Hello,

We make equipment for small electronics labs and sell it through dealers. Many of our customers build prototypes and short runs of circuit boards, and still set the parts by hand. We would like you to design a desktop pick and place machine with two vacuum nozzles for them. We expect to sell 300 a year.

It must take boards of up to 300 x 200 mm and place parts of up to 10 g, at any angle, to within 0.1 mm. On long moves it should travel at 2 m/s. It should change its nozzle tips by itself.

Most parts come on 8 mm tape to EIA-481. We need room for at least 30 tapes at once, each advanced under power. We deliver the machine with three such lanes, and customers add more later. Short cut strips of tape must be usable too.

The machine stands on a lab bench, often under a shelf. It may take up 650 x 650 mm with the tape lanes fitted, and be 400 mm high. One person has to lift it, so 25 kg is the limit. It runs on 230 V mains, at 150 W on average, and connects to a PC by one USB cable. The vacuum comes from the customer's own pump, at 0.6 bar, through a 4 mm hose.

A stop key must take the power from every drive within half a second, without relying on software.

Our dealers do the repairs, with hex keys and screwdrivers. The parts that wear fastest must come out with those.

Kind regards

---

**What the bench leaves for travel**

The nozzles have to cover a board 200 mm deep and also reach the tapes, which I put along the front edge. That takes 300 mm front to back. Across, I take 350 mm.

A moving bed under a fixed bridge would be simple, but it doesn't fit. The bed needs 300 mm from the board's far edge to the tape pick-up, 300 mm of travel, and about 100 mm of feeder behind the pick-up. That makes 700 mm, and I have 650. So the bed stands still and a gantry runs over it.

At 300 a year I don't want casting tools, so the base is laser-cut and bent steel, welded. A 10 mm aluminium plate as deck (404 x 468 mm, less 34 x 392 mm between the horns) would weigh 4.7 kg; 2 mm steel weighs 2.8 kg. Steel also holds magnets, which fix the printed board bar, the strip holders and the reject tray wherever the user wants them.

A welded 2 mm deck is no reference surface. The Y rails therefore sit on hollow aluminium supports, 20 x 48 mm, and are screwed against a lip. Two dowels place the left support, which is the datum. The right one is tightened after the gantry has been run along it. The board and the feeder tape both lie 16 mm above the deck, and the raised nozzle tips 29 mm above it. A 20 mm stroke reaches the 13 mm down with 7 mm to spare.

**Keeping the gantry square**

One belt on one side would be cheaper in parts. But the guide block is 45 mm long and the rails are 445 mm apart, so 0.01 mm of tilt at the block becomes 0.1 mm at the far end, which is my whole error budget. Each side gets its own belt, and one cross shaft drives both.

I estimate the gantry at 3.9 kg, of which the head is 1.2 kg. The Y motor is a 2 N m closed-loop stepper inside the base. It drives the shaft through 36 and 50 teeth, so a motor turn moves the gantry 72 mm. Driven directly at 100 mm a turn, the load's inertia would be about 21 times the rotor's; geared it is 11 times. At 2.2 m/s the motor turns at 1,830 rpm and has about 0.5 N m left: 2π x 0.5 / 0.072 = 44 N, and I count on 42 N. At low speed I count on 100 N, which gives 23.5 m/s² with the rotor's inertia included.

The X motor rides on the beam and drives at 100 mm a turn. Its 1.1 N m gives 69 N, and 42 N remain at full speed. For the head alone that is 35 m/s².

The 8 mm shaft twists. With 50 N on each belt, a pulley lags by up to 0.1 mm at its rim during hard acceleration. The lag is gone once the gantry stands still to place.

The beam is a 20 x 40 mm slotted aluminium section lying flat. If I credit it with only a third of a solid bar's stiffness (8,900 mm⁴), the 12 N head bends it 0.035 mm at mid-span. The slots take rail, legs, chain clips and idler guide without further drilling.

All belts are 9 mm wide with a 2 mm pitch. At about 50 N in each run, an idler is pulled with 100 N. The three idlers have the same folded yoke, each drawn tight by its own M4 screw.

**Two nozzles, one down at a time**

Each nozzle turns on its own hollow-shaft motor, 28 mm square, with vacuum entering from the top. That sets the nozzles 30 mm apart. Two 42 mm lift motors side by side would be 84 mm wide and add 0.28 kg to the head. One such motor with a rocker does both jobs in a 68 mm cover: a roller at each end pushes one slide down while the other rests at its stop. The price is that both nozzles can't pick at once.

Springs lift the slides with at least 4.7 N against a weight of 1.8 N, so they stay up without power. Near the bottom the rocker works against 8.7 N of lift spring and 6.8 N of nozzle cushion, less the weight. That is 13.7 N on a 16 mm lever, or 0.22 N m. The motor gives 0.4 N m at rest and 0.25 N m moving. Under a part 6 mm tall the lever is 21 mm, and the cushion's full travel would take 0.26 N m, so tall parts are pressed less deeply.

The widest tip has a 4 mm bore: 12.6 mm² x 0.06 N/mm² = 0.75 N. A 10 g part weighs 0.1 N, so at 1 g sideways it needs a friction coefficient of 0.15. Heavy parts must be moved at about that acceleration, not at the axes' limit.

Two upward cameras, also 30 mm apart, look at both parts together, and a downward one finds the board's marks. Spare tips lie in a five-station rack, under a steel comb that strips them off the holder.

**Thirty tapes between the horns**

The base's two front horns leave 392 mm. A small gearmotor is 10 mm thick. A single-lane feeder built round it needs two 1.2 mm walls, 1 mm of guide and 1 mm of screw heads, 14.4 mm in all, and only 27 fit. With the motor let into windows in the walls it is still 12.8 mm, and 30 fit, with none to spare. So I build three lanes together at a pitch of 9.6 mm. The three motors lie flat to flat and bulge into windows in the outer walls. Such a feeder is 32 mm wide over its screws, and twelve of them give 36 lanes.

Three of the four walls are the lanes' own circuit boards. They take 24 V and data from a contact strip sunk in the feeder bar. A 28-pin sprocket moves the tape, and 360 encoder pulses make one 4 mm step. Tape beds, roofs and chutes are sintered PA12: 900 a year of each doesn't justify moulds. The gears are hobbed brass.

**Wiring, assembly, repair**

Supply, controller and USB hub hang on a tray under the deck, with their plugs toward a hatch in the floor. Cables pass under the right belt in a duct, then through one chain to the gantry and another to the head.

The stop key carries a current out and back. A press, a broken core or a loose plug ends it. The motors brake the axes, and after 0.25 s a relay and a MOSFET each cut the motor supply without the processor.

The frame is welded and coated first. Then come the feeder bar, rails, Y drive, electrics, gantry, head, chains and covers. The cross shaft is in two halves: with its coupling slid aside, the endless short belt comes out through the gap. A key reaches the coupling's screws through the slots in the rear wall. The long belts are open lengths held in screwed clamps.

**Against the brief**

- Board 300 x 200 mm: within reach, but its support is missed. The front ledge carries only the right 143 mm, and at the front left corner the cushion's 3.4 N tips the board. A second ledge must be added there. The tip rack must be unscrewed and the strip holders moved for this size, so tips don't change during that job. The right nozzle stops 7 mm short of the board's left edge; the left one gets there. Both stop 1 mm short of the rear edge, inside the 2 mm by which the board lies on its bar.
- 10 g: met with the widest tip at 1 g sideways.
- Any angle: met, 180° each way.
- 0.1 mm: to be tested. Across, it is only 0.36° of the motor, so the encoder's error must be worked out first.
- 2 m/s: met across. Front to back, 42 N alone needs 0.20 m to reach it and as much to stop, and I have 0.3 m. It depends on the extra force at low speed: to be tested.
- Tip change: missed with the largest board, otherwise to be tested. Before release the rack must move to the deck in front of the board, and the strip holders must make way for it. Parts must then be carried round the rack, since raised tips pass only 1 mm above the parked ones. Still to be worked out, with or without this move, is the X chain's run at the left, where it must clear the deck and the head cover: its last link may swing to 10.6 mm below its pin, and the cover is cut away only 9.5 mm below it.
- 30 tapes: met for the lanes, 36, but the model has no reel holder. A 180 mm reel in front makes 547 + 180 = 727 mm, so a holder within 650 mm must be found, or the buyer asked if reels may stand outside. Only one nozzle reaches each of the two outermost feeders.
- Cut strips: met, with three holders of two channels each.
- 650 x 650 x 400 mm: met without hood and reels, about 555 x 547 x 321 mm; to be checked with them.
- 25 kg: met without the hood, 18.4 kg, and under 20 kg with the feeder; to be weighed with the hood. Eleven more feeders, about 0.4 kg each, would then pass the limit: the buyer must say if they may be unhooked for lifting.
- 230 V, 4 mm hose: met. One USB cable: fitted, but the cameras alone draw 0.48 A of a port's 0.5 A, so the hub needs its own 5 V supply or a stronger port. 150 W average: to be tested.
- Stop within 0.5 s: 0.25 s by design, to be tested.
- Repair: met for belts, nozzles and feeders. The cross shaft's bearings need a backing sleeve as well.

Two weak spots remain. The end buffers absorb the gantry at 1 m/s, about 2 J; a runaway at 2.2 m/s carries 9 J. And the rails lie open, with only the blocks' wipers against dust. Both stay open: stronger buffers or a cut-off ahead of them, and covers for the rails, must be designed.

Nothing yet keeps a hand out of the gantry's way, so safe use is missed. Before release the bed needs a clear hood that can be opened under a shelf, with blanks for the empty feeder places and a switch that breaks the stop key's current when the hood is opened; all this may add 79 mm of height and 5 kg. Still to be worked out are how the hood opens within that height, how it clears the cable chains and the X motor, which overhangs the right side by 12 mm, and where the switch sits. The model doesn't have these changes yet: it lacks the hood, blanks, switch and second ledge, and still has the tip rack and strip holders in their old places.

design.py (build123d, millimetres) builds the pieces and their assembly, and ends with product, the parts list, where each made piece names the folder of its shop programs. Its other words: bodies: what moves as one, the first standing still; joins: how the copies of a body hold; joints: a tree, each at 0 in the pose drawn; stops: copies that meet at the end of a range; loops: pins that close a linkage; couples: gears, screws, belts and cables; followers: pushed along until they touch; springs: their two ends; cables: drawn only; order: each copy with the way it comes from, and how far; show: about six seconds of the product at work; yearly: how many are made in a year; spec: the ratings, loads, sizes and flows of such a product; drives: what moves each axis; tools: tool points with their payload. Part 1 of 5:

FILE: design.py
"""Benchtop two-nozzle SMT pick and place machine.

x runs from the rear wall to the front (the machine's Y axis), y from left to right (its X axis), z up from the bench.
"""

import math
from functools import cache

from build123d import *


UP, DOWN, FRONT, REAR, RIGHT, LEFT = (0, 0, 1), (0, 0, -1), (1, 0, 0), (-1, 0, 0), (0, 1, 0), (0, -1, 0)
SIDES = (-1, 1)
ON, UNDER = (Align.CENTER, Align.CENTER, Align.MIN), (Align.CENTER, Align.CENTER, Align.MAX)
PITCH = {2: 0.4, 2.5: 0.45, 3: 0.5, 4: 0.7, 5: 0.8, 6: 1}  # ISO 261, coarse
CLEAR = {2: 2.4, 2.5: 2.9, 3: 3.4, 4: 4.5, 5: 5.5, 8: 8.4, 10: 10.5}  # ISO 273
CLINCH = {3: (4.2, 6.3, 1.5), 4: (5.4, 7.9, 2), 5: (6.4, 8.7, 2)}  # self-clinching nuts: hole, body, height

# Sheet gauges and inside bend radii
SKIN, LIGHT, FRAME, HEAVY = 1, 1.5, 2, 3
RADIUS = {LIGHT: 1.5, FRAME: 1.5, HEAVY: 2}

# Base
BASE_Z, DECK_Z, NOSE_X = 28, 113, 480
LEFT_Y, RIGHT_Y, BAY_Y = -256, 280, 196
SIDE_Y = {-1: LEFT_Y, 1: RIGHT_Y}
FLOOR_Z, CEILING_Z = BASE_Z + LIGHT, DECK_Z - FRAME
DECK_X, DECK_Y, APRON_LEAN = 372, 234, 20
HORN_X, HORN_RETURN_X, HORN_R, SLOPE = 406, 452, 10, 60
NOSE = (NOSE_X - HORN_R, BASE_Z + HORN_R)  # centre of the lower bend
SLOPE_RUN = (DECK_Z - BASE_Z - 2 * HORN_R) / math.sin(math.radians(SLOPE))
BROW = (NOSE[0] - SLOPE_RUN * math.cos(math.radians(SLOPE)), DECK_Z - HORN_R)  # centre of the upper bend
SLOPE_OUT = Vector(0, 0, 1).rotate(Axis.Y, SLOPE)
SLOPE_FACE = Plane(Vector(BROW[0], 0, BROW[1]) + SLOPE_OUT * HORN_R, x_dir=RIGHT, z_dir=SLOPE_OUT)
SLOPE_SCREWS, PLUG_AT, PLUG_D = (-17, -65), -47, 16  # measured down the slope
HORN_SLOT, KEYPAD_AT, KEY_PITCH, VACUUM_AT = (204, -40, 3, 30), (249.5, -41), 16, (224, -66)
PANEL_SCREWS_X, PANEL_SCREW_Z, PANEL_TAB, PANEL_GAP = (86, 206, 326, 446), 32.5, 7, 0.2
REAR_SCREWS_Z, SILL_H = (47, 94), 9
SILL_Y = {s: SIDE_Y[s] - s * (LIGHT + HEAVY / 2) for s in SIDES}
FEET = [(x, s * 208) for x in (25, 327) for s in SIDES]
FOOT_D = 30
HATCH = (14, 324, 178)  # service opening: from x, to x, half width
HATCH_SCREWS = [(x, s * (HATCH[2] + 6)) for x in (34, 124, 214, 304) for s in SIDES]
RIBS_X, RIB_W, RIB_H, RIB_NUTS = (135, 242), 14, 20, (26, (-171, 65, 171.5))
TRAY_Z, TRAY_SCREWS = CEILING_Z - RIB_H - LIGHT, [(x + RIB_NUTS[0], y) for x in RIBS_X for y in RIB_NUTS[1]]
INLET_AT, INLET_SIZE, EARTH_AT, USB_AT = (-142, 92), (47, 27.5), (-183, 100), (90, 96)  # on the rear wall
BOOT_WALL, BOOT_GRIP, BOOT_NECK, MAINS_AT, MAINS_X, MAINS_SLEEVE = 2, 0.9, -14, (-187, 80), (80, 250), (9, 8)  # the mains cores' way along the left wall
HARNESS_HOLE, GROMMET_D, SMALL_GROMMET_D = (108, 42), 20, 8  # in the inner walls
CHEEK_HOLES = ((432, 50), (452, 50))
SUPPLY_AT, CONTROLLER_AT, HUB_AT, TRAY_EARTH_AT = (260, -48), (227, 118), (182, 10), (305, -167)  # under the tray
SUPPLY_SIZE, SUPPLY_HOLES = (115, 215, 30), (50, 150)  # Mean Well LRS-350
CONTROLLER_SIZE, HEAD_BOARD_SIZE, BOARD_T, BOARD_RIM, STANDOFF = (184, 96), (44, 60), 1.6, 4, 8

# Guides, HIWIN MGN: rail width, height, hole pitch, counterbore depth; block width, length, height, gap under it, hole pattern, thread depth
MGN12H = (12, 8, 25, 4.5, 27, 45.4, 13, 3, (20, 20), 3.5)
MGN9C = (9, 6.5, 20, 3.5, 20, 29, 10, 2, (10, 15), 3)
RAIL_Y, Y_RAIL_X, Y_RAIL, X_RAIL, Z_RAIL = 222.5, 221, 365, 425, 72
Y_RAIL_SCREWS = [Y_RAIL_X + 50 * k for k in range(-3, 4)]
X_RAIL_SCREWS = [50 * k for k in range(-4, 5)]
SUPPORT_X, SUPPORT, SUPPORT_BORE, SUPPORT_GROOVE = (46, 403), (20, 48), (14, 36), (29, 8, 1.2)
SUPPORT_SCREWS, SUPPORT_PINS, DOWEL, DOWEL_HOLE, SUPPORT_LIP = (75, 165, 260, 350), (90, 335), (4, 10), 3.98, 1.5
RAIL_Z = DECK_Z + SUPPORT[1]

# Belts: GT2, 9 wide, on pulleys of 50 teeth, 100 mm a turn
BELT_PITCH, BELT_W, BELT_BACK, BELT_TOOTH, PULLEY_TEETH = 2, 9, 0.64, 0.75, 50
PULLEY_R, FLANGE_D, PULLEY_W, PULLEY_HUB, SHAFT_D, SHAFT_FLAT = 15.66, 36, 13, 7, 8, 3.5
BELT_R = PULLEY_R + BELT_BACK
CLAMP_SIZE, CLAMP_HOLES, CLAMP_CHANNEL, CLAMP_GROOVE = (32, 21, 5), (16, 15), (10.6, 0.8), (1.5, 1.35)  # channel and grooves: width, depth
YOKE_GAP, YOKE_W, YOKE_REACH, YOKE_SPACER, AXLE_HOLE = 16, 16, 24, 3, 5.2
BELT_Y, BELT_Z, SHAFT_X, Y_MOTOR_X, Y_IDLER_X = 225, 67, 24, 85, 400
DUCT, DUCT_SCREWS = (24, 22, 19), [(HARNESS_HOLE[0] + s * 20, BELT_Y) for s in SIDES]
BULKHEAD_Y, SHORT_BELT_Y, SHAFT_GAP, COUPLING = -42, -26, 3, (20, 30, 9)  # coupling: outside, length, middle to set screw
MOTOR_TEETH, MOTOR_PULLEY_R, MOTOR_TAKE_UP = 36, 11.2, 3  # the Y motor moves the gantry 72 a turn, and feels 11 times its rotor's inertia
BRACKET_STUDS = [(Y_MOTOR_X + s * 35, BULKHEAD_Y - y) for s in SIDES for y in (21, 9)]
HOUSING_D, HOUSING_L, HOUSING_PCD, HOUSING_PILOT, HOUSING_HOLE = 40, 10, 32, 20, 3.6  # for a 608 bearing
SHAFT_END = BELT_Y + PULLEY_W / 2
TENSION_X, BRACKET_SCREWS = 431, ((414, 222), (414, 231))
Y_HOME_AT = (56, 85)
Y_BUFFER, BUFFER_Z, BUFFER_PLATE_T = (20, 20, 8), 99, 4  # diameter, length, stud. A pair stops the gantry from 1 m/s in 7, with 300 N each

# Ball bearings, ISO 15: bore, inner ring, outside, width; their seats are M7, with a shoulder
BEARINGS, SEAT_PRESS = {608: (8, 12.5, 22, 7), 624: (4, 6.9, 13, 5), 625: (5, 8.5, 16, 5)}, 0.01

# Motors, NEMA 23, 17 and 11: face, length, bolt square, pilot, shaft diameter, shaft length
NEMA23, NEMA17, NEMA11 = (57, 51, 47.14, 38.1, 8, 25), (42, 38, 31, 22, 5, 24), (28, 32, 23, 22, 5, 16)
NEMA23_LONG = (57, 76, *NEMA23[2:])
DRIVER_H, MOTOR_FLANGE, MOTOR_THREAD = 15, 5, {3: 4.5, 2.5: 4}

# Gantry: origin in the middle of the beam's underside
GANTRY_X, Y_LIMITS = 155, (61, 361)
BUFFERS_X = [x + s * (HEAVY / 2 + Y_BUFFER[1]) for x, s in zip(Y_LIMITS, SIDES)]
BEAM_Z = RAIL_Z + MGN12H[6]
GANTRY = Pos(GANTRY_X, 0, BEAM_Z)
BEAM_W, BEAM_H, BEAM_Y, CORE_X, CORE_D, BEAM_CHAMFER = 40, 20, (-252, 277), 10, 4.2, 1.5
T_SLOT = [(3.1, 0), (3.1, 1.8), (5.5, 1.8), (5.5, 3.2), (2.7, 6)]  # series 20, slot 6: half width, depth
LEG_W, LEG_Y, LEG_SCREW_Y, LEG_HOLE_Z = 40, 237, 246.5, -55.5
CHEEK_PLAY, HOOD_H, HOOD_Y, HOOD_SCREW_Y, MOTOR_PLATE_T = 0.3, 47, -230, -242, 4
CHEEK_X, CHEEK_FACE = BEAM_W / 2 + CHEEK_PLAY, BEAM_W / 2 + HEAVY  # the end brackets lie on the beam's front, with their play behind it
X_BELT_Z = HOOD_H - HEAVY - FRAME - YOKE_GAP / 2
X_IDLER_Y, X_MOTOR_Y, IDLER_PLATE_SCREW_Y = -223, 254, -203
SADDLE_Y, SADDLE_SCREWS_Y, X_HOME_AT = 213, (233, 264), (225.7, 26)

# Cable chains: pitch, height, width, inner width, length of the outer bar, swing at a pin
X_LINK, Y_LINK, LINK_PAD, LINK_HOLES = (20, 15, 28, 20, 11, 45), (28, 20, 33, 25, 26, 65), 1, 10
X_CHAIN_X, X_CHAIN_PIN, X_FIXED_LINKS, X_LINKS = -39, 15, 8, 19
Y_CHAIN_Y, Y_CHAIN_PIN, Y_CHAIN_END, Y_LINKS = 258, 248, 43, 9
CLIPS_Y = [X_CHAIN_PIN + X_LINK[0] * (k + 0.5) for k in (X_FIXED_LINKS + 1, 0)]
X_CHAIN_Z = BEAM_H - LINK_PAD - X_LINK[1] / 2
Y_CHAIN_Z = (FLOOR_Z + LINK_PAD + Y_LINK[1] / 2, 97)
TOW_Z = Y_CHAIN_Z[1] + Y_LINK[1] / 2 + LINK_PAD - BEAM_Z

# Head: origin in the middle of the X block's face
HEAD_Y, X_LIMITS = 90, (-174, 176)
HEAD_X = BEAM_W / 2 + MGN12H[6]
HEAD = GANTRY * Pos(HEAD_X, HEAD_Y, BEAM_H / 2)
COVER_W, COVER_X, COVER_Z, COVER_R = 68, (-86, 70), (-10, 135), 10
COVER_STEPS, CAMERA_NOTCH_X, CHAIN_NOTCH = ((-45, 76), (0, 35)), 46, (-55, 116)
VENT_AT, VENT_PITCH, VENT_D = (-10, 125), 6, 2.5
COVER_SCREWS = ((-1, 63), (1, 63), (1, 0))  # side, height
PLATE_T, PLATE_W, PLATE_Z, COUNTERBORE = 6, COVER_W - 2 * SKIN - 0.2, (-16, 106), (6, 3.2)
ANCHOR_Z, ANCHOR_SCREW_Y = X_BELT_Z - BEAM_H / 2, 22
Z_RAIL_Y, Z_RAIL_Z, Z_BLOCK_Z, Z_STROKE, STOP_PIN_Y = 12, 20, 39.5, 20, 19.5
STOP_PINS_Z = (Z_BLOCK_Z + MGN9C[5] / 2 + 1.5, Z_BLOCK_Z - MGN9C[5] / 2 - Z_STROKE - 1.5)
ROCKER_Z, ROCKER_ARM, ROCKER_T, ROCKER_HUB, ROCKER_BOSS = 61, 24, 4, (12, 12), 0.5
SLIDE_X, SLIDE_BACK, SLIDE_FOOT, SLIDE_Y, SLIDE_Z = PLATE_T + MGN9C[6], 5, 4.5, (0.5, 30.5), (23.5, ROCKER_Z - 6.5)
ROCKER_X = SLIDE_X + SLIDE_BACK + ROCKER_BOSS + ROCKER_T
SPRING_X, SPRING_Y, SPRING_Z, PIN_HOLE = 10, 26.5, (32, 100), 2.98  # pins of 3 m6 are pressed in
FORK_Z, FORK_HOLES, SHELF_Z, SHELF_SCREWS = 95, 19, 84, (19, 98)
HEAD_BOARD_X, VALVE_AT, VALVE_PITCH = -29, (-69, 12), 20
NOZZLE_X, NOZZLE_Y, NOZZLE_L, CUSHION = 41, 15, 12, 5
NOZZLE_TIPS = {"Nozzle": (1.2, 0.6), "Medium nozzle": (2.2, 1.1), "Large nozzle": (3.6, 2.2), "Wide nozzle": (6.2, 4)}  # outside, bore
HUB_Z, HUB_D, HUB_L, SPIGOT_D, SPIGOT_L, AIRWAY, BYPASS = 10, 12, 12, 5.98, 26.5, 2, (3.4, 11.5)  # the air passes the cross pin in a wider bore
SEAL_Z, SEAL_GROOVE = -11, (4.3, 1.5)  # for an O-ring 4 x 1
SLEEVE_Z, SLEEVE_D, SLEEVE_BORE, SLEEVE_NECK, EDGE_BREAK = -30, 9.5, (6, 27), (7.6, 7), 0.4
SLEEVE_L, STEM_D, STEM_L, DETENT_Z, DETENT_DEPTH, BALL_R = HUB_Z - SLEEVE_Z - CUSHION, 4, 6, 3.3, 0.6, 0.75
KEY_Z, KEY_PIN, KEY_HOLE, KEY_SLOT = 17.5, (2, 10), 1.98, 2.02
CAMERA_AT, CAMERA_Y, CAMERA_TOP = (31, -45), -56, 34.5
CAMERA_POSTS, CAMERA_SCREWS_Z = ((-14, -5), (20, -5), (20, 5)), (8, -2)

# Bed: work lies 16 above the deck
WORK_H, MAGNET, TAPPING_PILOT = 16, (8, 3), 2
EYE_AT, BLOCK_X, BLOCK_Y, BOX_Y, BOX_H = (352, 29), 20, (-38, 109), 37, 38
BOX_SCREWS, BOX_COUNTERBORE = [(-s * 14, s * 33.5) for s in SIDES], (6, 3.4)
EYE_BOARD, EYE_HOLES, LIGHT_SIZE, LIGHT_Z = 24, 19, (32, 58), 3
GLASS, CHIP_POCKETS, CHIP_PITCH, FIDUCIAL_AT = (29.6, 57.6, 1.1), (1, 71), (17.5, 22.5), (16, 105)
RECESS = 1.2
WORK_SIZE, WORK_Y, BAR_SIZE, LEDGE = (70, 134), 62, (14, 138), 2
BAR_X = EYE_AT[0] - BLOCK_X + 2 * LEDGE - WORK_SIZE[0] - BAR_SIZE[0] / 2
STRIP_L, STRIP_X, STRIPS_Y, STRIP_LEDGE = 146, 298, (-46.5, -22, -75), WORK_H - 2.6
TRAY_AT, TRAY_SIZE, SOCKET_AT = (354, 171), (30, 50, 15), (343, -161)
RACK_AT, RACK_SIZE, RACK_PITCH, RACK_SEAT = (136, -120), (28, 102, 19), 19, 17
RACK_SLOT, RACK_FLOOR, RACK_POCKET, RACK_LAND, COMB_X, RACK_SCREWS = 8, 7, (10.4, 0.5), -6, 7, [(-10, s * 28.5) for s in SIDES]
FIXTURE_HOLES = [(130, 189), (170, 189), (210, 189), (160, 118)]
FEEDER_BAR_AT, FEEDER_BAR, CONTACT_SIZE, CONTACT_SUNK = (433, 79.5), (20, 10), (16, 384), 0.2
STRIP_PLUG, STRIP_WINDOW, STRIP_HOLE = (0, 176), (10, 162, 184, 3.5), (FEEDER_BAR_AT[0], 62)  # the bar's window for the strip's plug: width, from y, to y, corner
WEDGE, WEDGE_W = 15, 3  # the bar's lower edges are bevelled for the feeder's toe and latch
TOE_REACH, TOE_PLAY, CONTACT_PIN_D, LAND_W = 1.5, 0.3, 1, 2  # while a feeder is hooked on, no pin comes to its neighbour's land

# Feeder: origin under its nose, midway across; three lanes for 8 mm tape to EIA-481, which runs toward the nose with its holes on the left
FEEDER_L, FEEDER_H, FEEDER_CREST, FEEDER_NOTCH = 150, 54, (112, 65), (45, 10)
FEEDER = Pos(FEEDER_BAR_AT[0] - FEEDER_NOTCH[0], 122, FEEDER_BAR_AT[1] + FEEDER_BAR[1] / 2 - FEEDER_NOTCH[1])
LANE_GAP, LANE_WALL, GUIDE_T = 8.4, 1.2, 0.5  # twelve feeders stand side by side between the horns
LANE = LANE_GAP + LANE_WALL
LANES, FEEDER_W = (-LANE, 0, LANE), 3 * LANE + LANE_WALL
TAPE_Z, TAPE_HOLES_Y, TAPE_POCKETS_Y, PICK_X = FEEDER_H + GUIDE_T, -2.25, 1.25, 43  # the tape's top runs under the guide
TAPE_LEDGE, TAPE_FLOOR, LEDGE_Y = 1.4, 2.8, -1.5  # room for an edge 1.1 thick and pockets 2.5 high
RISE_X, RISE_R, RISE, CHUTE_X, CHUTE_R = 68, 30, 52, 38, 40  # the tape climbs in an S and turns down at the nose; it may bend to R25
MODULE, WORM_D, INDEX_TEETH, PEEL_TEETH, SPROCKET_PINS = 0.5, 6, 48, 18, 28
INDEX_AT, PEEL_AT, WORM_AT, ENCODER_L, MOTOR_PLUGS = (44, 36.3), (141, 50), 9, 6, ((113, 20), (103, 43))
MIDDLE_AT, PINCH_AT = (INDEX_AT[0] + MODULE * INDEX_TEETH, INDEX_AT[1]), (PEEL_AT[0], PEEL_AT[1] + MODULE * PEEL_TEETH)
GEARMOTORS = ((MIDDLE_AT[0] + WORM_AT, MIDDLE_AT[1] - (MODULE * INDEX_TEETH + WORM_D) / 2, -1, ENCODER_L),
              (PEEL_AT[0] - WORM_AT, PEEL_AT[1] - (MODULE * PEEL_TEETH + WORM_D) / 2, 1, 0))  # face x, axis z, way of the shaft, encoder's length
LEVER_AT, LEVER_SWING, PAD_AT, LATCH_PIN, LATCH_TRAVEL = (116, 52.5), 5, (97, 56), (96, 6), 4
GUIDE_TIES, TOE_TIES, LATCH_TIE, TAIL_TIE, LOOP_TIE, CAP_TIES = ((9, 51.3), (88, 51.3)), ((7, 6), (24, 6)), (64, 6), (143, 35.5), (117, 60), ((143, 6), (143, 20))
TIES, THROUGH_GUIDE, AXLES = (*GUIDE_TIES, *TOE_TIES, LATCH_TIE, TAIL_TIE, LOOP_TIE), (*GUIDE_TIES, LOOP_TIE), (INDEX_AT, MIDDLE_AT, PEEL_AT, LEVER_AT)


# ---------------------------------------------------------------- features

def at(x, y, z, way=UP):
    """A place whose z axis points the given way."""
    return Plane((x, y, z), z_dir=way).location


def side_face(y):
    """An upright plane at y with x and z as its axes; it looks toward -y."""
    return Plane.XZ.offset(-y)


def square(a, b=None):
    """The corners of a hole pattern."""
    return [(i * a / 2, j * (b or a) / 2) for i in SIDES for j in SIDES]


def span(x0, x1, y0, y1, r=0, mode=Mode.ADD):
    """A rectangle between its edges, in the sketch at hand."""
    with Locations(((x0 + x1) / 2, (y0 + y1) / 2)):
        if r:
            RectangleRounded(abs(x1 - x0), abs(y1 - y0), r, mode=mode)
        else:
            Rectangle(abs(x1 - x0), abs(y1 - y0), mode=mode)


def outline(*corners, mode=Mode.ADD):
    """A polygon in the sketch at hand; a third number rounds that corner."""
    if sum(a[0] * b[1] - a[1] * b[0] for a, b in zip(corners, corners[1:] + corners[:1])) < 0:
        corners = corners[::-1]
    face = Face(Wire.make_polygon([c[:2] for c in corners]))
    for x, y, r in (c for c in corners if len(c) == 3):
        face = face.fillet_2d(r, [face.vertices().sort_by_distance((x, y, 0))[0]])
    add(face, mode=mode)


def circles(d, centres, mode=Mode.SUBTRACT):
    """Round holes in the sketch at hand."""
    with Locations(*centres):
        Circle(d / 2, mode=mode)


def block(x0, x1, y0, y1, z0, z1, mode=Mode.ADD):
    """A box between its faces, in the part at hand."""
    with Locations(((x0 + x1) / 2, (y0 + y1) / 2, (z0 + z1) / 2)):
        Box(abs(x1 - x0), abs(y1 - y0), abs(z1 - z0), mode=mode)


def boss(d, height, places):
    """Round bosses that stand on the places."""
    with Locations(*places):
        Cylinder(d / 2, height, align=ON)


def bore(d, depth, places):
    """Holes that go down from the places."""
    with Locations(*places):
        Cylinder(d / 2, depth, align=UNDER, mode=Mode.SUBTRACT)


def tapped(d, depth, places):
    """Blind threads, with the tap drill three pitches deeper."""
    bore(d, depth, places)
    bore(d - PITCH[d], depth + 3 * PITCH[d], places)


def turned(*profile, mode=Mode.ADD):
    """Revolves a half section (radius, z) about the z axis."""
    revolve(Face(Wire.make_polygon([(r, 0, z) for r, z in profile])), Axis.Z, mode=mode)


def fold(wall, start, end, angle, t, r=None):
    """Bends the sheet that stands t thick on wall, at its edge from start to end (the metal lies to the right of it).
    A positive angle bends toward the wall's normal. Gives the next wall: x along the edge from its middle, y away from the bend."""
    r = r or RADIUS[t]
    a, b, normal = wall.from_local_coords(start), wall.from_local_coords(end), wall.z_dir
    along, arm = (b - a).normalized(), normal * (t + r if angle > 0 else -r)
    revolve(Face(Wire.make_polygon([a, b, b + normal * t, a + normal * t])), Axis(a + arm, along * angle), abs(angle))
    turn = Axis((0, 0, 0), along)
    return Plane((a + b) / 2 + arm - arm.rotate(turn, angle), x_dir=along, z_dir=normal.rotate(turn, angle))


def flange(width, length, r=2):
    """A flange with round corners, on a wall that fold gave."""
    outline((-width / 2, 0), (width / 2, 0), (width / 2, length, r), (-width / 2, length, r))


def horn_corners(inset):
    """The nose and the brow of the side profile, inset from the horn's outside."""
    r = HORN_R - inset
    return [(NOSE[0] + r / math.tan(math.radians(SLOPE / 2)), NOSE[1] - r, r), (BROW[0] + r * math.tan(math.radians(SLOPE / 2)), BROW[1] + r, r)]


def panel_screws(side):
    """Where the screws of a side panel bear: along its lower edge, on the slope and on the rear wall."""
    y = SIDE_Y[side] - side * PANEL_TAB
    return ([at(x, SIDE_Y[side], PANEL_SCREW_Z, (0, side, 0)) for x in PANEL_SCREWS_X],
            [SLOPE_FACE.location * Pos(y, v) for v in SLOPE_SCREWS], [at(0, y, z, REAR) for z in REAR_SCREWS_Z])


def board_holes(size, x=0):
    return [(x + u, v) for u, v in square(size[0] - 2 * BOARD_RIM, size[1] - 2 * BOARD_RIM)]


HOUSING_HOLES = square(HOUSING_PCD / math.sqrt(2))
CONTROLLER_HOLES = board_holes(CONTROLLER_SIZE) + [(10, s * (CONTROLLER_SIZE[1] / 2 - BOARD_RIM)) for s in SIDES]
SUPPLY_SCREWS = [(SUPPLY_AT[0] + u, SUPPLY_AT[1] + v) for u, v in square(*SUPPLY_HOLES)]
HUB_SCREWS = [(HUB_AT[0], HUB_AT[1] + s * 30) for s in SIDES]
Y_CHAIN_SCREWS = [(Y_CHAIN_PIN - Y_LINK[0] / 2, Y_CHAIN_Y + s * LINK_HOLES / 2) for s in SIDES]
TOW_SCREWS = [(Y_CHAIN_END - Y_LINK[0] / 2, Y_CHAIN_Y + s * LINK_HOLES / 2) for s in SIDES]
LID_SCREWS = [(X_CHAIN_X - HEAD_X + s * LINK_HOLES / 2, (X_LINK[0] - COVER_W) / 2) for s in SIDES]
BAR_SCREWS = [(FEEDER_BAR_AT[0] + s * 5, FEEDER_BAR_AT[1]) for s in SIDES]
APRON_FOOT = DECK_X - (CEILING_Z - FLOOR_Z) * math.tan(math.radians(APRON_LEAN))


# ---------------------------------------------------------------- frame

def make_deck():
    """The bed. Two dowels place the left rail support, which is the datum; the right one is tightened after the gantry has been run along it."""
    half = [(DECK_X, BAY_Y), (HORN_X, BAY_Y), (HORN_X, DECK_Y), (FRAME, DECK_Y)]
    with BuildPart() as deck:
        with BuildSketch(Plane.XY.offset(CEILING_Z)):
            outline(*half, *[(x, -y) for x, y in reversed(half)])
            circles(CLEAR[5], [(x, s * RAIL_Y) for x in SUPPORT_SCREWS for s in SIDES])
            circles(DOWEL[0] + 0.1, [(SUPPORT_PINS[0], -RAIL_Y)])
            with Locations((SUPPORT_PINS[1], -RAIL_Y)):
                SlotCenterToCenter(2, DOWEL[0] + 0.1, mode=Mode.SUBTRACT)
            circles(4, BRACKET_STUDS)
            circles(3, FIXTURE_HOLES)
            circles(12.3, [SOCKET_AT])
            with Locations(RACK_AT):
                circles(CLINCH[3][0], RACK_SCREWS)
            with Locations(EYE_AT):
                RectangleRounded(28, 54, 4, mode=Mode.SUBTRACT)
                circles(CLEAR[3], BOX_SCREWS)
        extrude(amount=FRAME)
    return deck.part


def make_floor():
    """The frame's bottom, between the sills."""
    with BuildPart() as floor:
        with BuildSketch(Plane.XY.offset(BASE_Z)):
            span(FRAME, HORN_RETURN_X, *[SILL_Y[s] - s * HEAVY / 2 for s in SIDES])
            span(APRON_FOOT + 1, HORN_RETURN_X, -BAY_Y, BAY_Y, mode=Mode.SUBTRACT)
            span(HATCH[0], HATCH[1], -HATCH[2], HATCH[2], 6, Mode.SUBTRACT)
            circles(CLINCH[3][0], HATCH_SCREWS)
            circles(CLINCH[4][0], FEET)
            circles(CLEAR[3], Y_CHAIN_SCREWS + DUCT_SCREWS)
            circles(12, [(x, s * RAIL_Y) for x in SUPPORT_SCREWS for s in SIDES])  # for the driver
            for s in SIDES:
                span(GANTRY_X - 16, GANTRY_X + 16, s * (BELT_Y - 13), s * (LEG_SCREW_Y + 3.2), 2, Mode.SUBTRACT)  # the driver reaches the screws of leg and belt clamp
        extrude(amount=LIGHT)
    return floor.part


def make_sill():
    """Welded along the floor's edge; it takes the lower screws of a side panel"""
    with BuildPart() as sill:
        with BuildSketch(side_face(HEAVY / 2)):
            span(FRAME, HORN_RETURN_X - 1, BASE_Z, BASE_Z + SILL_H)
            circles(3, [(x, PANEL_SCREW_Z) for x in PANEL_SCREWS_X])
        extrude(amount=HEAVY)
    return sill.part


def make_rear_wall():
    with BuildPart() as wall:
        with BuildSketch(Plane.YZ):
            span(LEFT_Y, RIGHT_Y, BASE_Z, DECK_Z, 1)
            with Locations(INLET_AT):
                Rectangle(*INLET_SIZE, mode=Mode.SUBTRACT)  # IEC 60320 C14 snap-in module
            circles(4, [EARTH_AT])
            circles(16.4, [USB_AT])
            with Locations((0, BELT_Z)), GridLocations(9, 0, 13, 1):
                SlotOverall(40, 5, 90, mode=Mode.SUBTRACT)  # air outlet; the key reaches the cross shaft's middle set screws through it
            circles(6, [(s * SHAFT_FLATS[-1], BELT_Z) for s in SIDES])  # for those of the end pulleys
        extrude(amount=FRAME)
        bore(CLEAR[3], FRAME, [p for s in SIDES for p in panel_screws(s)[2]])
    return wall.part


def housing_holes(play):
    """For a bearing housing's pilot and its four clinch nuts."""
    with Locations((SHAFT_X, BELT_Z)):
        circles(HOUSING_PILOT + play, [(0, 0)])
        circles(CLINCH[3][0], HOUSING_HOLES)


def make_inner_wall():
    """Parts a side channel from the electrics, and runs on as the horn's inner cheek."""
    with BuildPart() as wall:
        with BuildSketch(side_face(FRAME / 2)):
            outline((FRAME, FLOOR_Z), (HORN_RETURN_X - 3, FLOOR_Z), (HORN_RETURN_X - 1, BASE_Z + FRAME), *horn_corners(FRAME), (FRAME, CEILING_Z))
            housing_holes(1)  # the housing finds its place on the shaft before it is tightened
            circles(3, CHEEK_HOLES)
            circles(CLEAR[8], [Y_HOME_AT])
            circles(SMALL_GROMMET_D, [STRIP_HOLE])
            circles(GROMMET_D, [HARNESS_HOLE])
            circles(10, [(Y_IDLER_X, BELT_Z)])  # reaches the idler's axle screw
            circles(CLEAR[3], BAR_SCREWS)
        extrude(amount=FRAME)
    return wall.part


def make_apron():
    """The front wall under the deck; it leans back, and lets the camera box through."""
    lean = math.radians(APRON_LEAN)
    height = (CEILING_Z - FLOOR_Z - LIGHT * math.sin(lean)) / math.cos(lean)
    with BuildPart() as apron:
        with BuildSketch():
            span(-BAY_Y, BAY_Y, 0, height)
            span(EYE_AT[1] - BOX_Y - 0.5, EYE_AT[1] + BOX_Y + 0.5, height - BOX_H / math.cos(lean) - 1, height, mode=Mode.SUBTRACT)
        extrude(amount=-LIGHT)
    return apron.part


def make_deck_rib():
    """A Z section under the deck; the electrics tray is screwed to its foot"""
    base, half, zone = Plane.XY.offset(-LIGHT), BAY_Y - 10, LIGHT + RADIUS[LIGHT]
    with BuildPart() as rib:
        with BuildSketch(base):
            span(0, RIB_W, -half, half)
        extrude(amount=LIGHT)
        web = fold(base, (RIB_W, half), (RIB_W, -half), -90, LIGHT)
        with BuildSketch(web):
            span(-half, half, 0, RIB_H - 2 * zone)
        extrude(amount=LIGHT)
        with BuildSketch(fold(web, (-half, RIB_H - 2 * zone), (half, RIB_H - 2 * zone), 90, LIGHT)):
            flange(2 * half, RIB_W)
        extrude(amount=LIGHT)
        bore(CLINCH[3][0], RIB_H, [(RIB_NUTS[0], y, 0) for y in RIB_NUTS[1]])
    return rib.part


def make_buffer_plate():
    """Welded into the corner of deck and inner wall, over the Y belt"""
    with BuildPart() as plate:
        with BuildSketch():
            wall, top = BAY_Y + FRAME - BELT_Y, CEILING_Z - BUFFER_Z
            outline((wall, -10), (9, -10, 4), (9, top), (wall, top))
            circles(6, [(0, 0)])
        extrude(amount=BUFFER_PLATE_T / 2, both=True)
    return plate.part


def make_y_motor_bracket():
    """Takes the Y motor and the cross shaft's middle bearing on the bench, and hangs on four studs in the deck. The motor slides in slots to tension the short belt"""
    base, top = side_face(BULKHEAD_Y + FRAME), CEILING_Z - FRAME - RADIUS[FRAME]
    x0, x1 = SHAFT_X - HOUSING_D / 2, Y_MOTOR_X + 43
    with BuildPart() as bracket:
        with BuildSketch(base):
            outline((x0, BELT_Z - 21, 4), (Y_MOTOR_X - 31, BELT_Z - 31, 4), (x1, BELT_Z - 31, 4), (x1, top), (x0, top))
            housing_holes(0.1)
            with Locations((Y_MOTOR_X, BELT_Z)):
                SlotCenterToCenter(MOTOR_TAKE_UP, NEMA23[3] + 0.1, mode=Mode.SUBTRACT)
                with Locations(*square(NEMA23[2])):
                    SlotCenterToCenter(MOTOR_TAKE_UP, CLEAR[4], mode=Mode.SUBTRACT)
        extrude(amount=FRAME)
        with BuildSketch(fold(base, (x0, top), (x1, top), 90, FRAME)):
            flange(x1 - x0, 26)
        extrude(amount=FRAME)
        bore(CLEAR[4], FRAME, [(x, y, CEILING_Z) for x, y in BRACKET_STUDS])
    return bracket.part


def horn(side):
    """One strip: top, slope, nose and a short return underneath."""
    base, (y0, y1) = Plane.XY.offset(CEILING_Z), sorted((side * BAY_Y, SIDE_Y[side]))
    with BuildPart() as shell:
        with BuildSketch(base):
            span(HORN_X, BROW[0], y0, y1)
            circles(CLEAR[3], [(x, side * y) for x, y in BRACKET_SCREWS])
        extrude(amount=FRAME)
        slope = fold(base, (BROW[0], y1), (BROW[0], y0), -SLOPE, FRAME, HORN_R - FRAME)
        half = (y1 - y0) / 2
        with BuildSketch(slope):
            span(-half, half, 0, SLOPE_RUN)
        extrude(amount=FRAME)
        with BuildSketch(fold(slope, (-half, SLOPE_RUN), (half, SLOPE_RUN), SLOPE - 180, FRAME, HORN_R - FRAME)):
            span(-half, half, 0, NOSE[0] - HORN_RETURN_X)
        extrude(amount=FRAME)
        with BuildSketch(SLOPE_FACE):
            circles(PLUG_D, [(side * BELT_Y, PLUG_AT)], Mode.ADD)
            with Locations((side * HORN_SLOT[0], HORN_SLOT[1])):
                Rectangle(*HORN_SLOT[2:])
            if side > 0:
                circles(CLEAR[10], [VACUUM_AT], Mode.ADD)
                with Locations((KEYPAD_AT[0], KEYPAD_AT[1] - 23)):
                    SlotOverall(12, 4)  # the keypad's tail
        extrude(amount=-FRAME, mode=Mode.SUBTRACT)
        bore(CLEAR[3], FRAME, panel_screws(side)[1])
    return shell.part


def make_left_horn():
    return horn(-1)


def make_right_horn():
    return horn(1)


def side_panel(side):
    """The white side, with a tab for two clinch nuts behind the slope and one behind the rear wall."""
    base, zone = side_face(SIDE_Y[side] + (side < 0) * LIGHT), FRAME + LIGHT + RADIUS[LIGHT]
    inset = FRAME + PANEL_GAP
    nose, brow = horn_corners(inset)
    slope_tab = [SLOPE_FACE.from_local_coords((0, v, -zone)) for v in (SLOPE_SCREWS[0] + 8, SLOPE_SCREWS[1] - 8)]
    tabs = [[Vector(p.X, p.Z) for p in slope_tab], [Vector(zone, REAR_SCREWS_Z[0] - 7), Vector(zone, REAR_SCREWS_Z[1] + 7)]]
    with BuildPart() as panel:
        with BuildSketch(base):
            outline((inset, BASE_Z), (HORN_RETURN_X - 0.5, BASE_Z), (HORN_RETURN_X - 0.5, nose[1]), nose, brow, (inset, brow[1]))
            for a, b in tabs:
                with Locations(Location((a + b) / 2, math.degrees(math.atan2((b - a).Y, (b - a).X)))):
                    half = (b - a).length / 2
                    span(-half - LIGHT, half + LIGHT, 0, zone, mode=Mode.SUBTRACT)
                    with GridLocations(2 * half + LIGHT, 0, 2, 1):
                        SlotCenterToCenter(LIGHT, LIGHT, 90, mode=Mode.SUBTRACT)  # bend reliefs
        extrude(amount=LIGHT)
        for a, b in tabs:
            with BuildSketch(fold(base, a, b, side * 90, LIGHT)):
                flange((b - a).length, 9.5)
            extrude(amount=LIGHT)
        lower, front, rear = panel_screws(side)
        bore(CLEAR[3], LIGHT, lower)
        bore(CLINCH[3][0], FRAME + LIGHT, front + rear)
    return panel.part


def make_left_panel():
    return side_panel(-1)


def make_right_panel():
    return side_panel(1)


def make_bottom_cover():
    """Shuts the service opening once all is plugged in"""
    with BuildPart() as cover:
        with BuildSketch(Plane.XY.offset(BASE_Z - LIGHT)):
            x0, x1, y = HATCH[0] - 6, HATCH[1] + 6, HATCH[2] + 12
            span(x0, x1, -y, y, 6)
            circles(CLEAR[3], HATCH_SCREWS)
            with Locations((SUPPLY_AT[0], 0)), GridLocations(0, 10, 1, 12):
                SlotOverall(50, 4, mode=Mode.SUBTRACT)  # air inlet
        extrude(amount=LIGHT)
    return cover.part


def make_electrics_tray():
    """Supply, controller and hub hang under it, with their terminals and plugs toward the service opening"""
    with BuildPart() as tray:
        with BuildSketch(Plane.XY.offset(TRAY_Z)):
            span(RIBS_X[0] - 3, HATCH[1] - 2, 1 - HATCH[2], HATCH[2] - 1, 6)
            circles(CLEAR[3], TRAY_SCREWS + HUB_SCREWS)
            circles(CLEAR[4], SUPPLY_SCREWS)
            circles(CLINCH[3][0], [(CONTROLLER_AT[0] - x, CONTROLLER_AT[1] + y) for x, y in CONTROLLER_HOLES])
            circles(4, [TRAY_EARTH_AT])
        extrude(amount=LIGHT)
    return tray.part


def make_harness_duct():
    """Holds the gantry's cables on the floor where they cross under the right Y belt"""
    (width, length, height), zone = DUCT, 2 * SKIN
    base, half, rise = Plane.XY.offset(height - SKIN), length / 2, height - 2 * zone
    with BuildPart() as duct:
        with BuildSketch(base):
            Rectangle(width - 2 * zone, length)
        extrude(amount=SKIN)
        for s in SIDES:
            wall = fold(base, *[(s * (width / 2 - zone), s * y) for y in (half, -half)], -90, SKIN, SKIN)
            with BuildSketch(wall):
                span(-half, half, 0, rise)
            extrude(amount=SKIN)
            with BuildSketch(fold(wall, (-half, rise), (half, rise), 90, SKIN, SKIN)):
                flange(length, 12)
            extrude(amount=SKIN)
        bore(CLINCH[3][0], SKIN, [(x - HARNESS_HOLE[0], 0, SKIN) for x, y in DUCT_SCREWS])
    return duct.part


def make_edge_grommet():
    """Lines the duct's outer mouth, where the cables turn"""
    (width, length, height), lip, depth = DUCT, 0.6, 3

    def arch(outer, inner):
        span(-width / 2 - outer, width / 2 + outer, -height, height + outer, 2 * SKIN + outer)
        span(-width / 2 - inner, width / 2 + inner, -height, height + inner, 2 * SKIN + inner, Mode.SUBTRACT)
        span(-width, width, -height, 3 * SKIN, mode=Mode.SUBTRACT)

    with BuildPart() as edging:
        with BuildSketch(side_face(length / 2 + lip)):
            arch(lip, -SKIN - lip)
        extrude(amount=lip + depth)
        with BuildSketch(side_face(length / 2)):
            arch(0, -SKIN)
        extrude(amount=depth, mode=Mode.SUBTRACT)
    return edging.part


def make_rail_support():
    """A hollow section with a shallow groove along each side, and a lip against which the rail is screwed down."""
    (w, h), (groove_z, groove_w, groove_depth) = SUPPORT, SUPPORT_GROOVE
    wall = (h - SUPPORT_BORE[1]) / 2
    with BuildPart() as support:
        with BuildSketch(Plane.YZ.offset(SUPPORT_X[0])):
            with Locations((0, h / 2)):
                RectangleRounded(w, h, 1.5)
                RectangleRounded(*SUPPORT_BORE, 2, mode=Mode.SUBTRACT)
            with Locations(*[(s * w / 2, groove_z) for s in SIDES]):
                Rectangle(2 * groove_depth, groove_w, mode=Mode.SUBTRACT)
            span(MGN12H[0] / 2, w / 2 - 1.5, h, h + SUPPORT_LIP)
        extrude(amount=SUPPORT_X[1] - SUPPORT_X[0])
        bore(3, wall, [(x, 0, h) for x in Y_RAIL_SCREWS])
        bore(5, wall, [at(x, 0, 0, DOWN) for x in SUPPORT_SCREWS])
        bore(DOWEL_HOLE, wall, [at(x, 0, 0, DOWN) for x in SUPPORT_PINS])
    return support.part


def make_support_cap():
    """A stock plug for the rail support's end; the ribs that it grips by are drawn squeezed flat"""
    with BuildPart() as cap:
        with BuildSketch(Plane.YZ):
            RectangleRounded(*SUPPORT, 1.5)
        extrude(amount=2)
        chamfer(cap.faces().sort_by(Axis.X)[-1].edges(), 0.8)
        with BuildSketch(Plane.YZ):
            RectangleRounded(SUPPORT_BORE[0] + 0.06, SUPPORT_BORE[1] + 0.06, 2)
            Rectangle(SUPPORT_BORE[0] - 3, SUPPORT_BORE[1] - 3, mode=Mode.SUBTRACT)
        extrude(amount=-10)
    return cap.part


# ---------------------------------------------------------------- belt drives

SHAFT_FLATS = [COUPLING[2], *(abs(y - (PULLEY_W + PULLEY_HUB) / 2) for y in (SHORT_BELT_Y, BELT_Y))]
FLAT_W = 8


def make_cross_shaft():
    """One for each Y belt, with a flat for each set screw. With the coupling slid aside, the short belt comes out between the two"""
    with BuildPart() as shaft:
        boss(SHAFT_D, SHAFT_END - SHAFT_GAP / 2, [(0, 0, SHAFT_GAP / 2)])
        chamfer(shaft.edges().filter_by(GeomType.CIRCLE), 0.5)
        for z in SHAFT_FLATS:
            block(SHAFT_FLAT, SHAFT_D, -SHAFT_D, SHAFT_D, z - FLAT_W / 2, z + FLAT_W / 2, Mode.SUBTRACT)
    return shaft.part


def bearing_seat(number, mouth, shoulder, passage, end):
    """The half section of a bore with a lead-in, a bearing's seat and a passage behind it."""
    r = (BEARINGS[number][2] - SEAT_PRESS) / 2
    return [(r + 0.5, mouth), (r, mouth - 0.5), (r, shoulder), (passage / 2, shoulder), (passage / 2, end)]


HOUSING_OUTSIDE = [(HOUSING_PILOT / 2 - 0.4, -FRAME), (HOUSING_PILOT / 2, 0.4 - FRAME), (HOUSING_PILOT / 2, 0), (HOUSING_D / 2 - 1, 0), (HOUSING_D / 2 - 0.5, 0.5),
                   (HOUSING_D / 2 - 0.5, HOUSING_L - 0.5), (HOUSING_D / 2 - 1, HOUSING_L)]
HOUSING_INSIDE = bearing_seat(608, HOUSING_L, HOUSING_L - 7, 16, -FRAME)


def make_bearing_housing():
    """On each inner wall and on the motor's bracket"""
    with BuildPart() as housing:
        turned(*HOUSING_OUTSIDE, *HOUSING_INSIDE)
        bore(HOUSING_HOLE, HOUSING_L, [(x, y, HOUSING_L) for x, y in HOUSING_HOLES])
    return housing.part


SHAFT_SPACER = (12, 8.2, BELT_Y - PULLEY_W / 2 - PULLEY_HUB - BAY_Y - FRAME - HOUSING_L)  # outside, bore, length
IDLER_SPACER = (8, AXLE_HOLE, YOKE_SPACER)


def ring(outside, inside, length):
    with BuildPart() as tube:
        with BuildSketch():
            Circle(outside / 2)
            Circle(inside / 2, mode=Mode.SUBTRACT)
        extrude(amount=length)
    return tube.part


def make_shaft_spacer():
    return ring(*SHAFT_SPACER)


def make_idler_spacer():
    return ring(*IDLER_SPACER)


TRACK_W = 10
WHEEL_INSIDE = bearing_seat(625, PULLEY_W / 2, -5, 13, -PULLEY_W / 2)


def make_idler_wheel():
    """A flanged wheel on two bearings"""
    rim, w, track = FLANGE_D / 2, PULLEY_W / 2, TRACK_W / 2
    with BuildPart() as wheel:
        turned((rim, -w), (rim, -track), (PULLEY_R, -track), (PULLEY_R, track), (rim, track), (rim, w), *WHEEL_INSIDE)
    return wheel.part


def make_idler_yoke():
    """The tension screw pulls its web; the axle screw goes through the upper arm into the lower. Each has a clinch nut"""
    base, half, arm = Plane.YZ.offset(YOKE_REACH), YOKE_GAP / 2 - RADIUS[FRAME], YOKE_REACH - RADIUS[FRAME]
    with BuildPart() as yoke:
        with BuildSketch(base):
            Rectangle(YOKE_W, 2 * half)
            circles(CLINCH[4][0], [(0, 0)])
        extrude(amount=FRAME)
        for s, hole in ((1, AXLE_HOLE), (-1, CLINCH[5][0])):
            with BuildSketch(fold(base, (-s * YOKE_W / 2, s * half), (s * YOKE_W / 2, s * half), -90, FRAME)):
                flange(YOKE_W, arm + YOKE_W / 2, 6)
                circles(hole, [(0, arm)])
            extrude(amount=FRAME)
    return yoke.part


def idler_bracket(side):
    """Hangs in a horn: a slotted cheek for the axle, and a lug for the tension screw"""
    cheek, r = BELT_Y - YOKE_GAP / 2 - FRAME, RADIUS[FRAME]
    base, top, front = side_face(side * cheek + (side < 0) * FRAME), CEILING_Z - FRAME - r, TENSION_X - r
    x0, x1, low, high = HORN_X - 13, HORN_X + 15, BELT_Z - 10, BELT_Z + 10
    with BuildPart() as bracket:
        with BuildSketch(base):
            outline((Y_IDLER_X - 12, low, 3), (front, low), (front, high), (x1, top - 8), (x1, top), (x0, top), (x0, high + 2), (Y_IDLER_X - 12, high - 3, 3))
            with Locations((Y_IDLER_X, BELT_Z)):
                SlotCenterToCenter(8, AXLE_HOLE, mode=Mode.SUBTRACT)
        extrude(amount=FRAME)
        with BuildSketch(fold(base, (x0, top), (x1, top), -side * 90, FRAME)):
            flange(x1 - x0, 20)
            circles(CLINCH[3][0], [(x - (x0 + x1) / 2, y - cheek - r) for x, y in BRACKET_SCREWS])
        extrude(amount=FRAME)
        with BuildSketch(fold(base, (front, high), (front, low), -side * 90, FRAME)):
            flange(high - low, 16)
            circles(CLEAR[4], [(0, BELT_Y - cheek - r)])
        extrude(amount=FRAME)
    return bracket.part


def make_left_idler_bracket():
    return idler_bracket(-1)


def make_right_idler_bracket():
    return idler_bracket(1)


CLAMP_TEETH = [BELT_PITCH * (k + 0.5) - CLAMP_SIZE[0] / 2 for k in range(CLAMP_SIZE[0] // BELT_PITCH)]


def make_belt_clamp():
    """Its grooves take eight GT2 teeth of each of a belt's ends, and its lands are screwed down metal to metal"""
    (length, width, height), (channel, depth), (d, floor) = CLAMP_SIZE, CLAMP_CHANNEL, CLAMP_GROOVE
    with BuildPart() as clamp:
        with BuildSketch():
            RectangleRounded(length + 1, width, 2)
            circles(CLEAR[3], square(*CLAMP_HOLES))
        extrude(amount=height)
        block(-length, length, -channel / 2, channel / 2, 0, depth, Mode.SUBTRACT)
        with BuildPart(mode=Mode.PRIVATE) as groove:
            Cylinder(d / 2, BELT_W)
            with Locations(*[(0, 0, s * BELT_W / 2) for s in SIDES]):
                Sphere(d / 2)
        with Locations(*[seat(x, 0, floor - d / 2, DOWN, RIGHT) for x in CLAMP_TEETH]):
            add(groove.part, mode=Mode.SUBTRACT)
    return clamp.part


# ---------------------------------------------------------------- gantry

BLOCK_SCREWS = [(x, s * RAIL_Y + y) for s in SIDES for x, y in square(*MGN12H[8])]
CORE_THREAD, BEAM_COUNTERBORE = 12, (6, 7)
END_HOLES = [(CHEEK_PLAY + s * CORE_X, BEAM_H / 2) for s in SIDES]


def make_beam():
    """A 20 x 40 slotted section, lying flat."""
    slots = [Location((s * CORE_X, z), a) for s in SIDES for z, a in ((0, 0), (BEAM_H, 180))] + [Location((s * BEAM_W / 2, BEAM_H / 2), s * 90) for s in SIDES]
    with BuildPart() as beam:
        with BuildSketch(side_face(BEAM_Y[1])):
            span(-BEAM_W / 2, BEAM_W / 2, 0, BEAM_H, 1)
            with Locations(*slots):
                outline(*T_SLOT, *[(-x, y) for x, y in reversed(T_SLOT)], mode=Mode.SUBTRACT)
            with Locations((0, BEAM_H / 2)):
                void = [(2.7, -8), (2.7, -5.2), (5.6, -2.3), (5.6, 2.3), (2.7, 5.2), (2.7, 8)]
                outline(*void, *[(-x, -y) for x, y in void], mode=Mode.SUBTRACT)
                circles(CORE_D, [(s * CORE_X, 0) for s in SIDES])
        extrude(amount=BEAM_Y[1] - BEAM_Y[0])
        with BuildSketch():  # the corners clear the brackets' bends
            with Locations(*[(s * BEAM_W / 2, y) for s in SIDES for y in BEAM_Y]):
                RegularPolygon(BEAM_CHAMFER, 4)
        extrude(amount=BEAM_H, mode=Mode.SUBTRACT)
        bore(CLEAR[3], BEAM_H, [(x, y, BEAM_H) for x, y in BLOCK_SCREWS])
        bore(*BEAM_COUNTERBORE, [(x, y, BEAM_H) for x, y in BLOCK_SCREWS])
        bore(5, CORE_THREAD, [at(s * CORE_X, y, BEAM_H / 2, way) for s in SIDES for y, way in zip(BEAM_Y, (LEFT, RIGHT))])
    return beam.part

def make_leg():
    """Hangs from the beam's end; its foot lies on the Y belt."""
    base, zone, half = side_face(LEG_Y + HEAVY), HEAVY + RADIUS[HEAVY], LEG_W / 2
    low, heel = BELT_Z + BELT_R - BEAM_Z + zone, LEG_Y - RADIUS[HEAVY]
    with BuildPart() as leg:
        with BuildSketch(base):
            span(-half, half, low, -zone)
            circles(3, [(s * CORE_X, LEG_HOLE_Z) for s in SIDES])
        extrude(amount=HEAVY)
        with BuildSketch(fold(base, (-half, -zone), (half, -zone), -90, HEAVY)):
            flange(LEG_W, -BEAM_Y[0] - LEG_Y - zone)
            circles(CLEAR[4], [(s * CORE_X, LEG_SCREW_Y - LEG_Y - zone) for s in SIDES])
        extrude(amount=HEAVY)
        with BuildSketch(fold(base, (half, low), (-half, low), 90, HEAVY)):
            flange(LEG_W, heel - BELT_Y + 13)
            circles(3, [(x, heel - BELT_Y + y) for x, y in square(*CLAMP_HOLES)])
        extrude(amount=HEAVY)
    return leg.part


def make_leg_gusset():
    """Welded between a leg and its foot; it meets the Y buffers"""
    web, sole, toe, top = LEG_Y - BELT_Y, BELT_Z + BELT_R + HEAVY - BUFFER_Z, -Y_BUFFER[0] / 2, CEILING_Z - 6 - BUFFER_Z
    with BuildPart() as gusset:
        with BuildSketch():
            outline((toe, sole), (web - 3, sole), (web, sole + 3), (web, top), (toe, top, 3))
        extrude(amount=HEAVY / 2, both=True)
    return gusset.part


def make_idler_housing():
    """A folded hood on the beam's left end."""
    base, r = side_face(BEAM_Y[0]), RADIUS[HEAVY]
    half, top, start = CHEEK_X - r, HOOD_H - HEAVY - r, BEAM_Y[0] + r
    relief, eave, brim, length = 0.5, HOOD_H - HEAVY - 0.7, CHEEK_X + HEAVY, X_IDLER_Y + 9 - start
    with BuildPart() as hood:
        with BuildSketch(base):
            outline((-half, 0), (half, 0), (half, top - relief), (half - relief, top), (relief - half, top), (-half, top - relief))
            circles(CLEAR[5], END_HOLES)
            circles(CLEAR[4], [(CHEEK_PLAY, X_BELT_Z)])
        extrude(amount=HEAVY)
        for s in SIDES:
            fold(base, *[(s * half, z) for z in (top - relief, 0)[::s]], -90, HEAVY)
            with BuildSketch(Plane.YZ.offset(s * CHEEK_X)):
                outline((start, 0), (HOOD_Y, 0, 2), (HOOD_Y, eave), (start + 4, eave), (start, top - relief))
            extrude(amount=s * HEAVY)
        with BuildSketch(fold(base, (relief - half, top), (half - relief, top), -90, HEAVY)):
            outline((relief - half, 0), (half - relief, 0), (brim, 4), (brim, length, 9), (-brim, length, 9), (-brim, 4))
            with Locations((CHEEK_PLAY, X_IDLER_Y - start)):
                SlotCenterToCenter(6, AXLE_HOLE, 90, mode=Mode.SUBTRACT)
        extrude(amount=HEAVY)
        bore(CLEAR[4], HEAVY, [at(CHEEK_X + HEAVY, HOOD_SCREW_Y, BEAM_H / 2, FRONT)])
    return hood.part


def make_idler_plate():
    """A fork that lies on the beam and guides the nut of the idler's axle."""
    with BuildPart() as plate:
        with BuildSketch(Plane.XY.offset(BEAM_H)):
            span(-17, 17, BEAM_Y[0] + 4, IDLER_PLATE_SCREW_Y + 8, 4)
            circles(CLEAR[4], [(s * CORE_X, IDLER_PLATE_SCREW_Y) for s in SIDES])
            with Locations((0, X_IDLER_Y + 17)):
                SlotCenterToCenter(40, CLINCH[5][1] + 0.5, 90, mode=Mode.SUBTRACT)
        extrude(amount=HEAVY)
    return plate.part


SWITCH_HOLES = [(X_HOME_AT[0], X_HOME_AT[1] + s * 4.75) for s in SIDES]  # subminiature microswitch, holes 9.5 apart


def make_motor_saddle():
    """Folded round the beam's right end; the motor plate is welded on it."""
    base, r = side_face(BEAM_Y[1] + HEAVY), RADIUS[HEAVY]
    half, top = CHEEK_X - r, HOOD_H - MOTOR_PLATE_T
    with BuildPart() as saddle:
        with BuildSketch(base):
            span(-half, half, 0, top)
            circles(CLEAR[5], END_HOLES)
        extrude(amount=HEAVY)
        for s, length in ((-1, 30), (1, BEAM_Y[1] - r - SADDLE_Y)):
            with BuildSketch(fold(base, *[(s * half, z) for z in (top, 0)[::s]], 90, HEAVY)):
                flange(top, length, 1)
            extrude(amount=HEAVY)
        bore(CLEAR[4], HEAVY, [at(CHEEK_X + HEAVY, y, BEAM_H / 2, FRONT) for y in SADDLE_SCREWS_Y])
        bore(2, HEAVY, [at(CHEEK_X + HEAVY, y, z, FRONT) for y, z in SWITCH_HOLES])
    return saddle.part


def make_motor_plate():
    """The X motor's seat, turned 45 degrees: NEMA 23."""
    with BuildPart() as plate:
        with BuildSketch():
            span(-CHEEK_FACE - 2 * CHEEK_PLAY, CHEEK_FACE, SADDLE_Y + 4 - X_MOTOR_Y, BEAM_Y[1] + HEAVY - X_MOTOR_Y, HEAVY + RADIUS[HEAVY])
            with Locations(Rot(0, 0, 45)):
                RectangleRounded(NEMA23[0], NEMA23[0], 5)
                circles(NEMA23[3] + 0.3, [(0, 0)])
                circles(4, square(NEMA23[2]))
        extrude(amount=-MOTOR_PLATE_T)
    return plate.part


def make_chain_clip():
    """Hangs the X chain behind the beam."""
    with BuildPart() as clip:
        with BuildSketch():
            span(X_CHAIN_X - X_LINK[2] / 2, 6 - CORE_X, -6, 6, 1.5)
            SlotCenterToCenter(2 * CORE_X, CLEAR[4], mode=Mode.SUBTRACT)
            circles(CLEAR[3], [(X_CHAIN_X + s * LINK_HOLES / 2, 0) for s in SIDES])
        extrude(amount=HEAVY)
    return clip.part


def make_tow_bracket():
    """On the right leg; it tows the Y chain."""
    base, y0 = Plane.XY.offset(TOW_Z), LEG_Y + HEAVY + LIGHT + RADIUS[LIGHT]
    y1 = Y_CHAIN_Y + Y_LINK[2] / 2 - 2
    with BuildPart() as bracket:
        with BuildSketch(base):
            outline((-16, y0), (16, y0), (18, y0 + 2), (Y_CHAIN_END, y0 + 2, 3), (Y_CHAIN_END, y1, 3), (14, y1, 3), (14, y0 + 5, 2), (-16, y0 + 5, 2))
            circles(CLEAR[3], TOW_SCREWS)
            with Locations(*[(TOW_SCREWS[0][0] + s * 9, Y_CHAIN_Y + 3) for s in SIDES]):
                SlotCenterToCenter(8, CLEAR[3], 90, mode=Mode.SUBTRACT)  # for cable ties
        extrude(amount=LIGHT)
        with BuildSketch(fold(base, (16, y0), (-16, y0), 90, LIGHT)):
            flange(32, 12.5)
        extrude(amount=LIGHT)
        bore(CLEAR[3], LIGHT, [at(s * CORE_X, LEG_Y + HEAVY + LIGHT, LEG_HOLE_Z, RIGHT) for s in SIDES])
    return bracket.part


# ---------------------------------------------------------------- head

Z_MOTOR_SCREWS = [(y, ROCKER_Z + z) for y, z in square(NEMA17[2])]
ANCHOR_SCREWS = [(s * ANCHOR_SCREW_Y, ANCHOR_Z + 6) for s in SIDES]
CLAMP_SCREWS = [(y, ANCHOR_Z + z) for y, z in square(*CLAMP_HOLES)]
Z_RAIL_SCREWS = [(s * Z_RAIL_Y, Z_RAIL_Z + k * MGN9C[2]) for s in SIDES for k in (-1, 0, 1)]
FORK_SCREWS = [(s * FORK_HOLES / 2, FORK_Z) for s in SIDES]
SHELF_HOLES = [(s * SHELF_SCREWS[0], SHELF_SCREWS[1]) for s in SIDES]
STOP_PINS = [(s * STOP_PIN_Y, z) for s in SIDES for z in STOP_PINS_Z]
SPRING_PINS = [(s * SPRING_Y, SPRING_Z[1]) for s in SIDES]
PLATE_SUNK = square(*MGN12H[8]) + Z_MOTOR_SCREWS + ANCHOR_SCREWS
PLATE_TAPPED = Z_RAIL_SCREWS + FORK_SCREWS + SHELF_HOLES
PLATE_EDGE_HOLES, EDGE_THREAD = [*COVER_SCREWS, *[(-1, z) for z in CAMERA_SCREWS_Z]], 7
PILOT_BORE = 22.1  # for the pilots of NEMA 17 and NEMA 11


def make_head_plate():
    """The head's backbone, on the X block"""
    with BuildPart() as plate:
        with BuildSketch(Plane.YZ):
            span(-PLATE_W / 2, PLATE_W / 2, *PLATE_Z, 3)
            circles(PILOT_BORE, [(0, ROCKER_Z)])
            circles(CLEAR[3], PLATE_SUNK)
            circles(3, PLATE_TAPPED)
            circles(PIN_HOLE, STOP_PINS + SPRING_PINS)
        extrude(amount=PLATE_T)
        bore(*COUNTERBORE, [at(PLATE_T, y, z, FRONT) for y, z in PLATE_SUNK])
        tapped(3, EDGE_THREAD, [at(PLATE_T / 2, s * PLATE_W / 2, z, (0, s, 0)) for s, z in PLATE_EDGE_HOLES])
    return plate.part


ANCHOR_T, ANCHOR_H, ANCHOR_RELIEF = HEAD_X - BELT_R, CLAMP_SIZE[1], (-20, 2.7)  # the relief's edge and depth
X_BUFFER, STRIKER_AT, STRIKER = (19, 10, 8), (-5.8, ANCHOR_Z - 2), (11, 9, 6)  # the striker's thread in the anchor, its thread outside, and its pin's stroke
ANCHOR_Y, STRIKER_THREAD = (HOOD_Y - X_LIMITS[0] + X_BUFFER[1], SADDLE_Y - X_LIMITS[1] - X_BUFFER[1]), STRIKER[0] + 2


def make_belt_anchor():
    """Reaches from the head plate to the X belt. Its ends carry the X axis's buffers, and the right one the home switch's striker"""
    (left, right), low, high, post = ANCHOR_Y, ANCHOR_Z - ANCHOR_H / 2, ANCHOR_Z + ANCHOR_H / 2, ANCHOR_Z + X_BUFFER[0] / 2
    with BuildPart() as anchor:
        with BuildSketch(Plane.YZ):
            outline((left, low), (right, low), (right, high), (left + 18, high), (left + 18, high - 9, 5.5), (left + 6, high - 9, 5.5), (left + 6, post), (left, post))  # the camera's leads pass the notch
            circles(3, ANCHOR_SCREWS + CLAMP_SCREWS)
        extrude(amount=-ANCHOR_T)
        block(-ANCHOR_T, ANCHOR_RELIEF[1] - ANCHOR_T, left, ANCHOR_RELIEF[0], low, high, Mode.SUBTRACT)  # clears the idler
        tapped(5, STRIKER_THREAD, [at(STRIKER_AT[0], right, STRIKER_AT[1], RIGHT)])
    return anchor.part


def make_x_buffer():
    """Meets an end bracket's cheek, and may give by 4.5"""
    with BuildPart() as pad:
        with BuildSketch():
            span(-X_BUFFER[0] / 2, X_BUFFER[0] / 2, 0, X_BUFFER[1], 1)
        extrude(amount=X_BUFFER[2])
    return pad.part
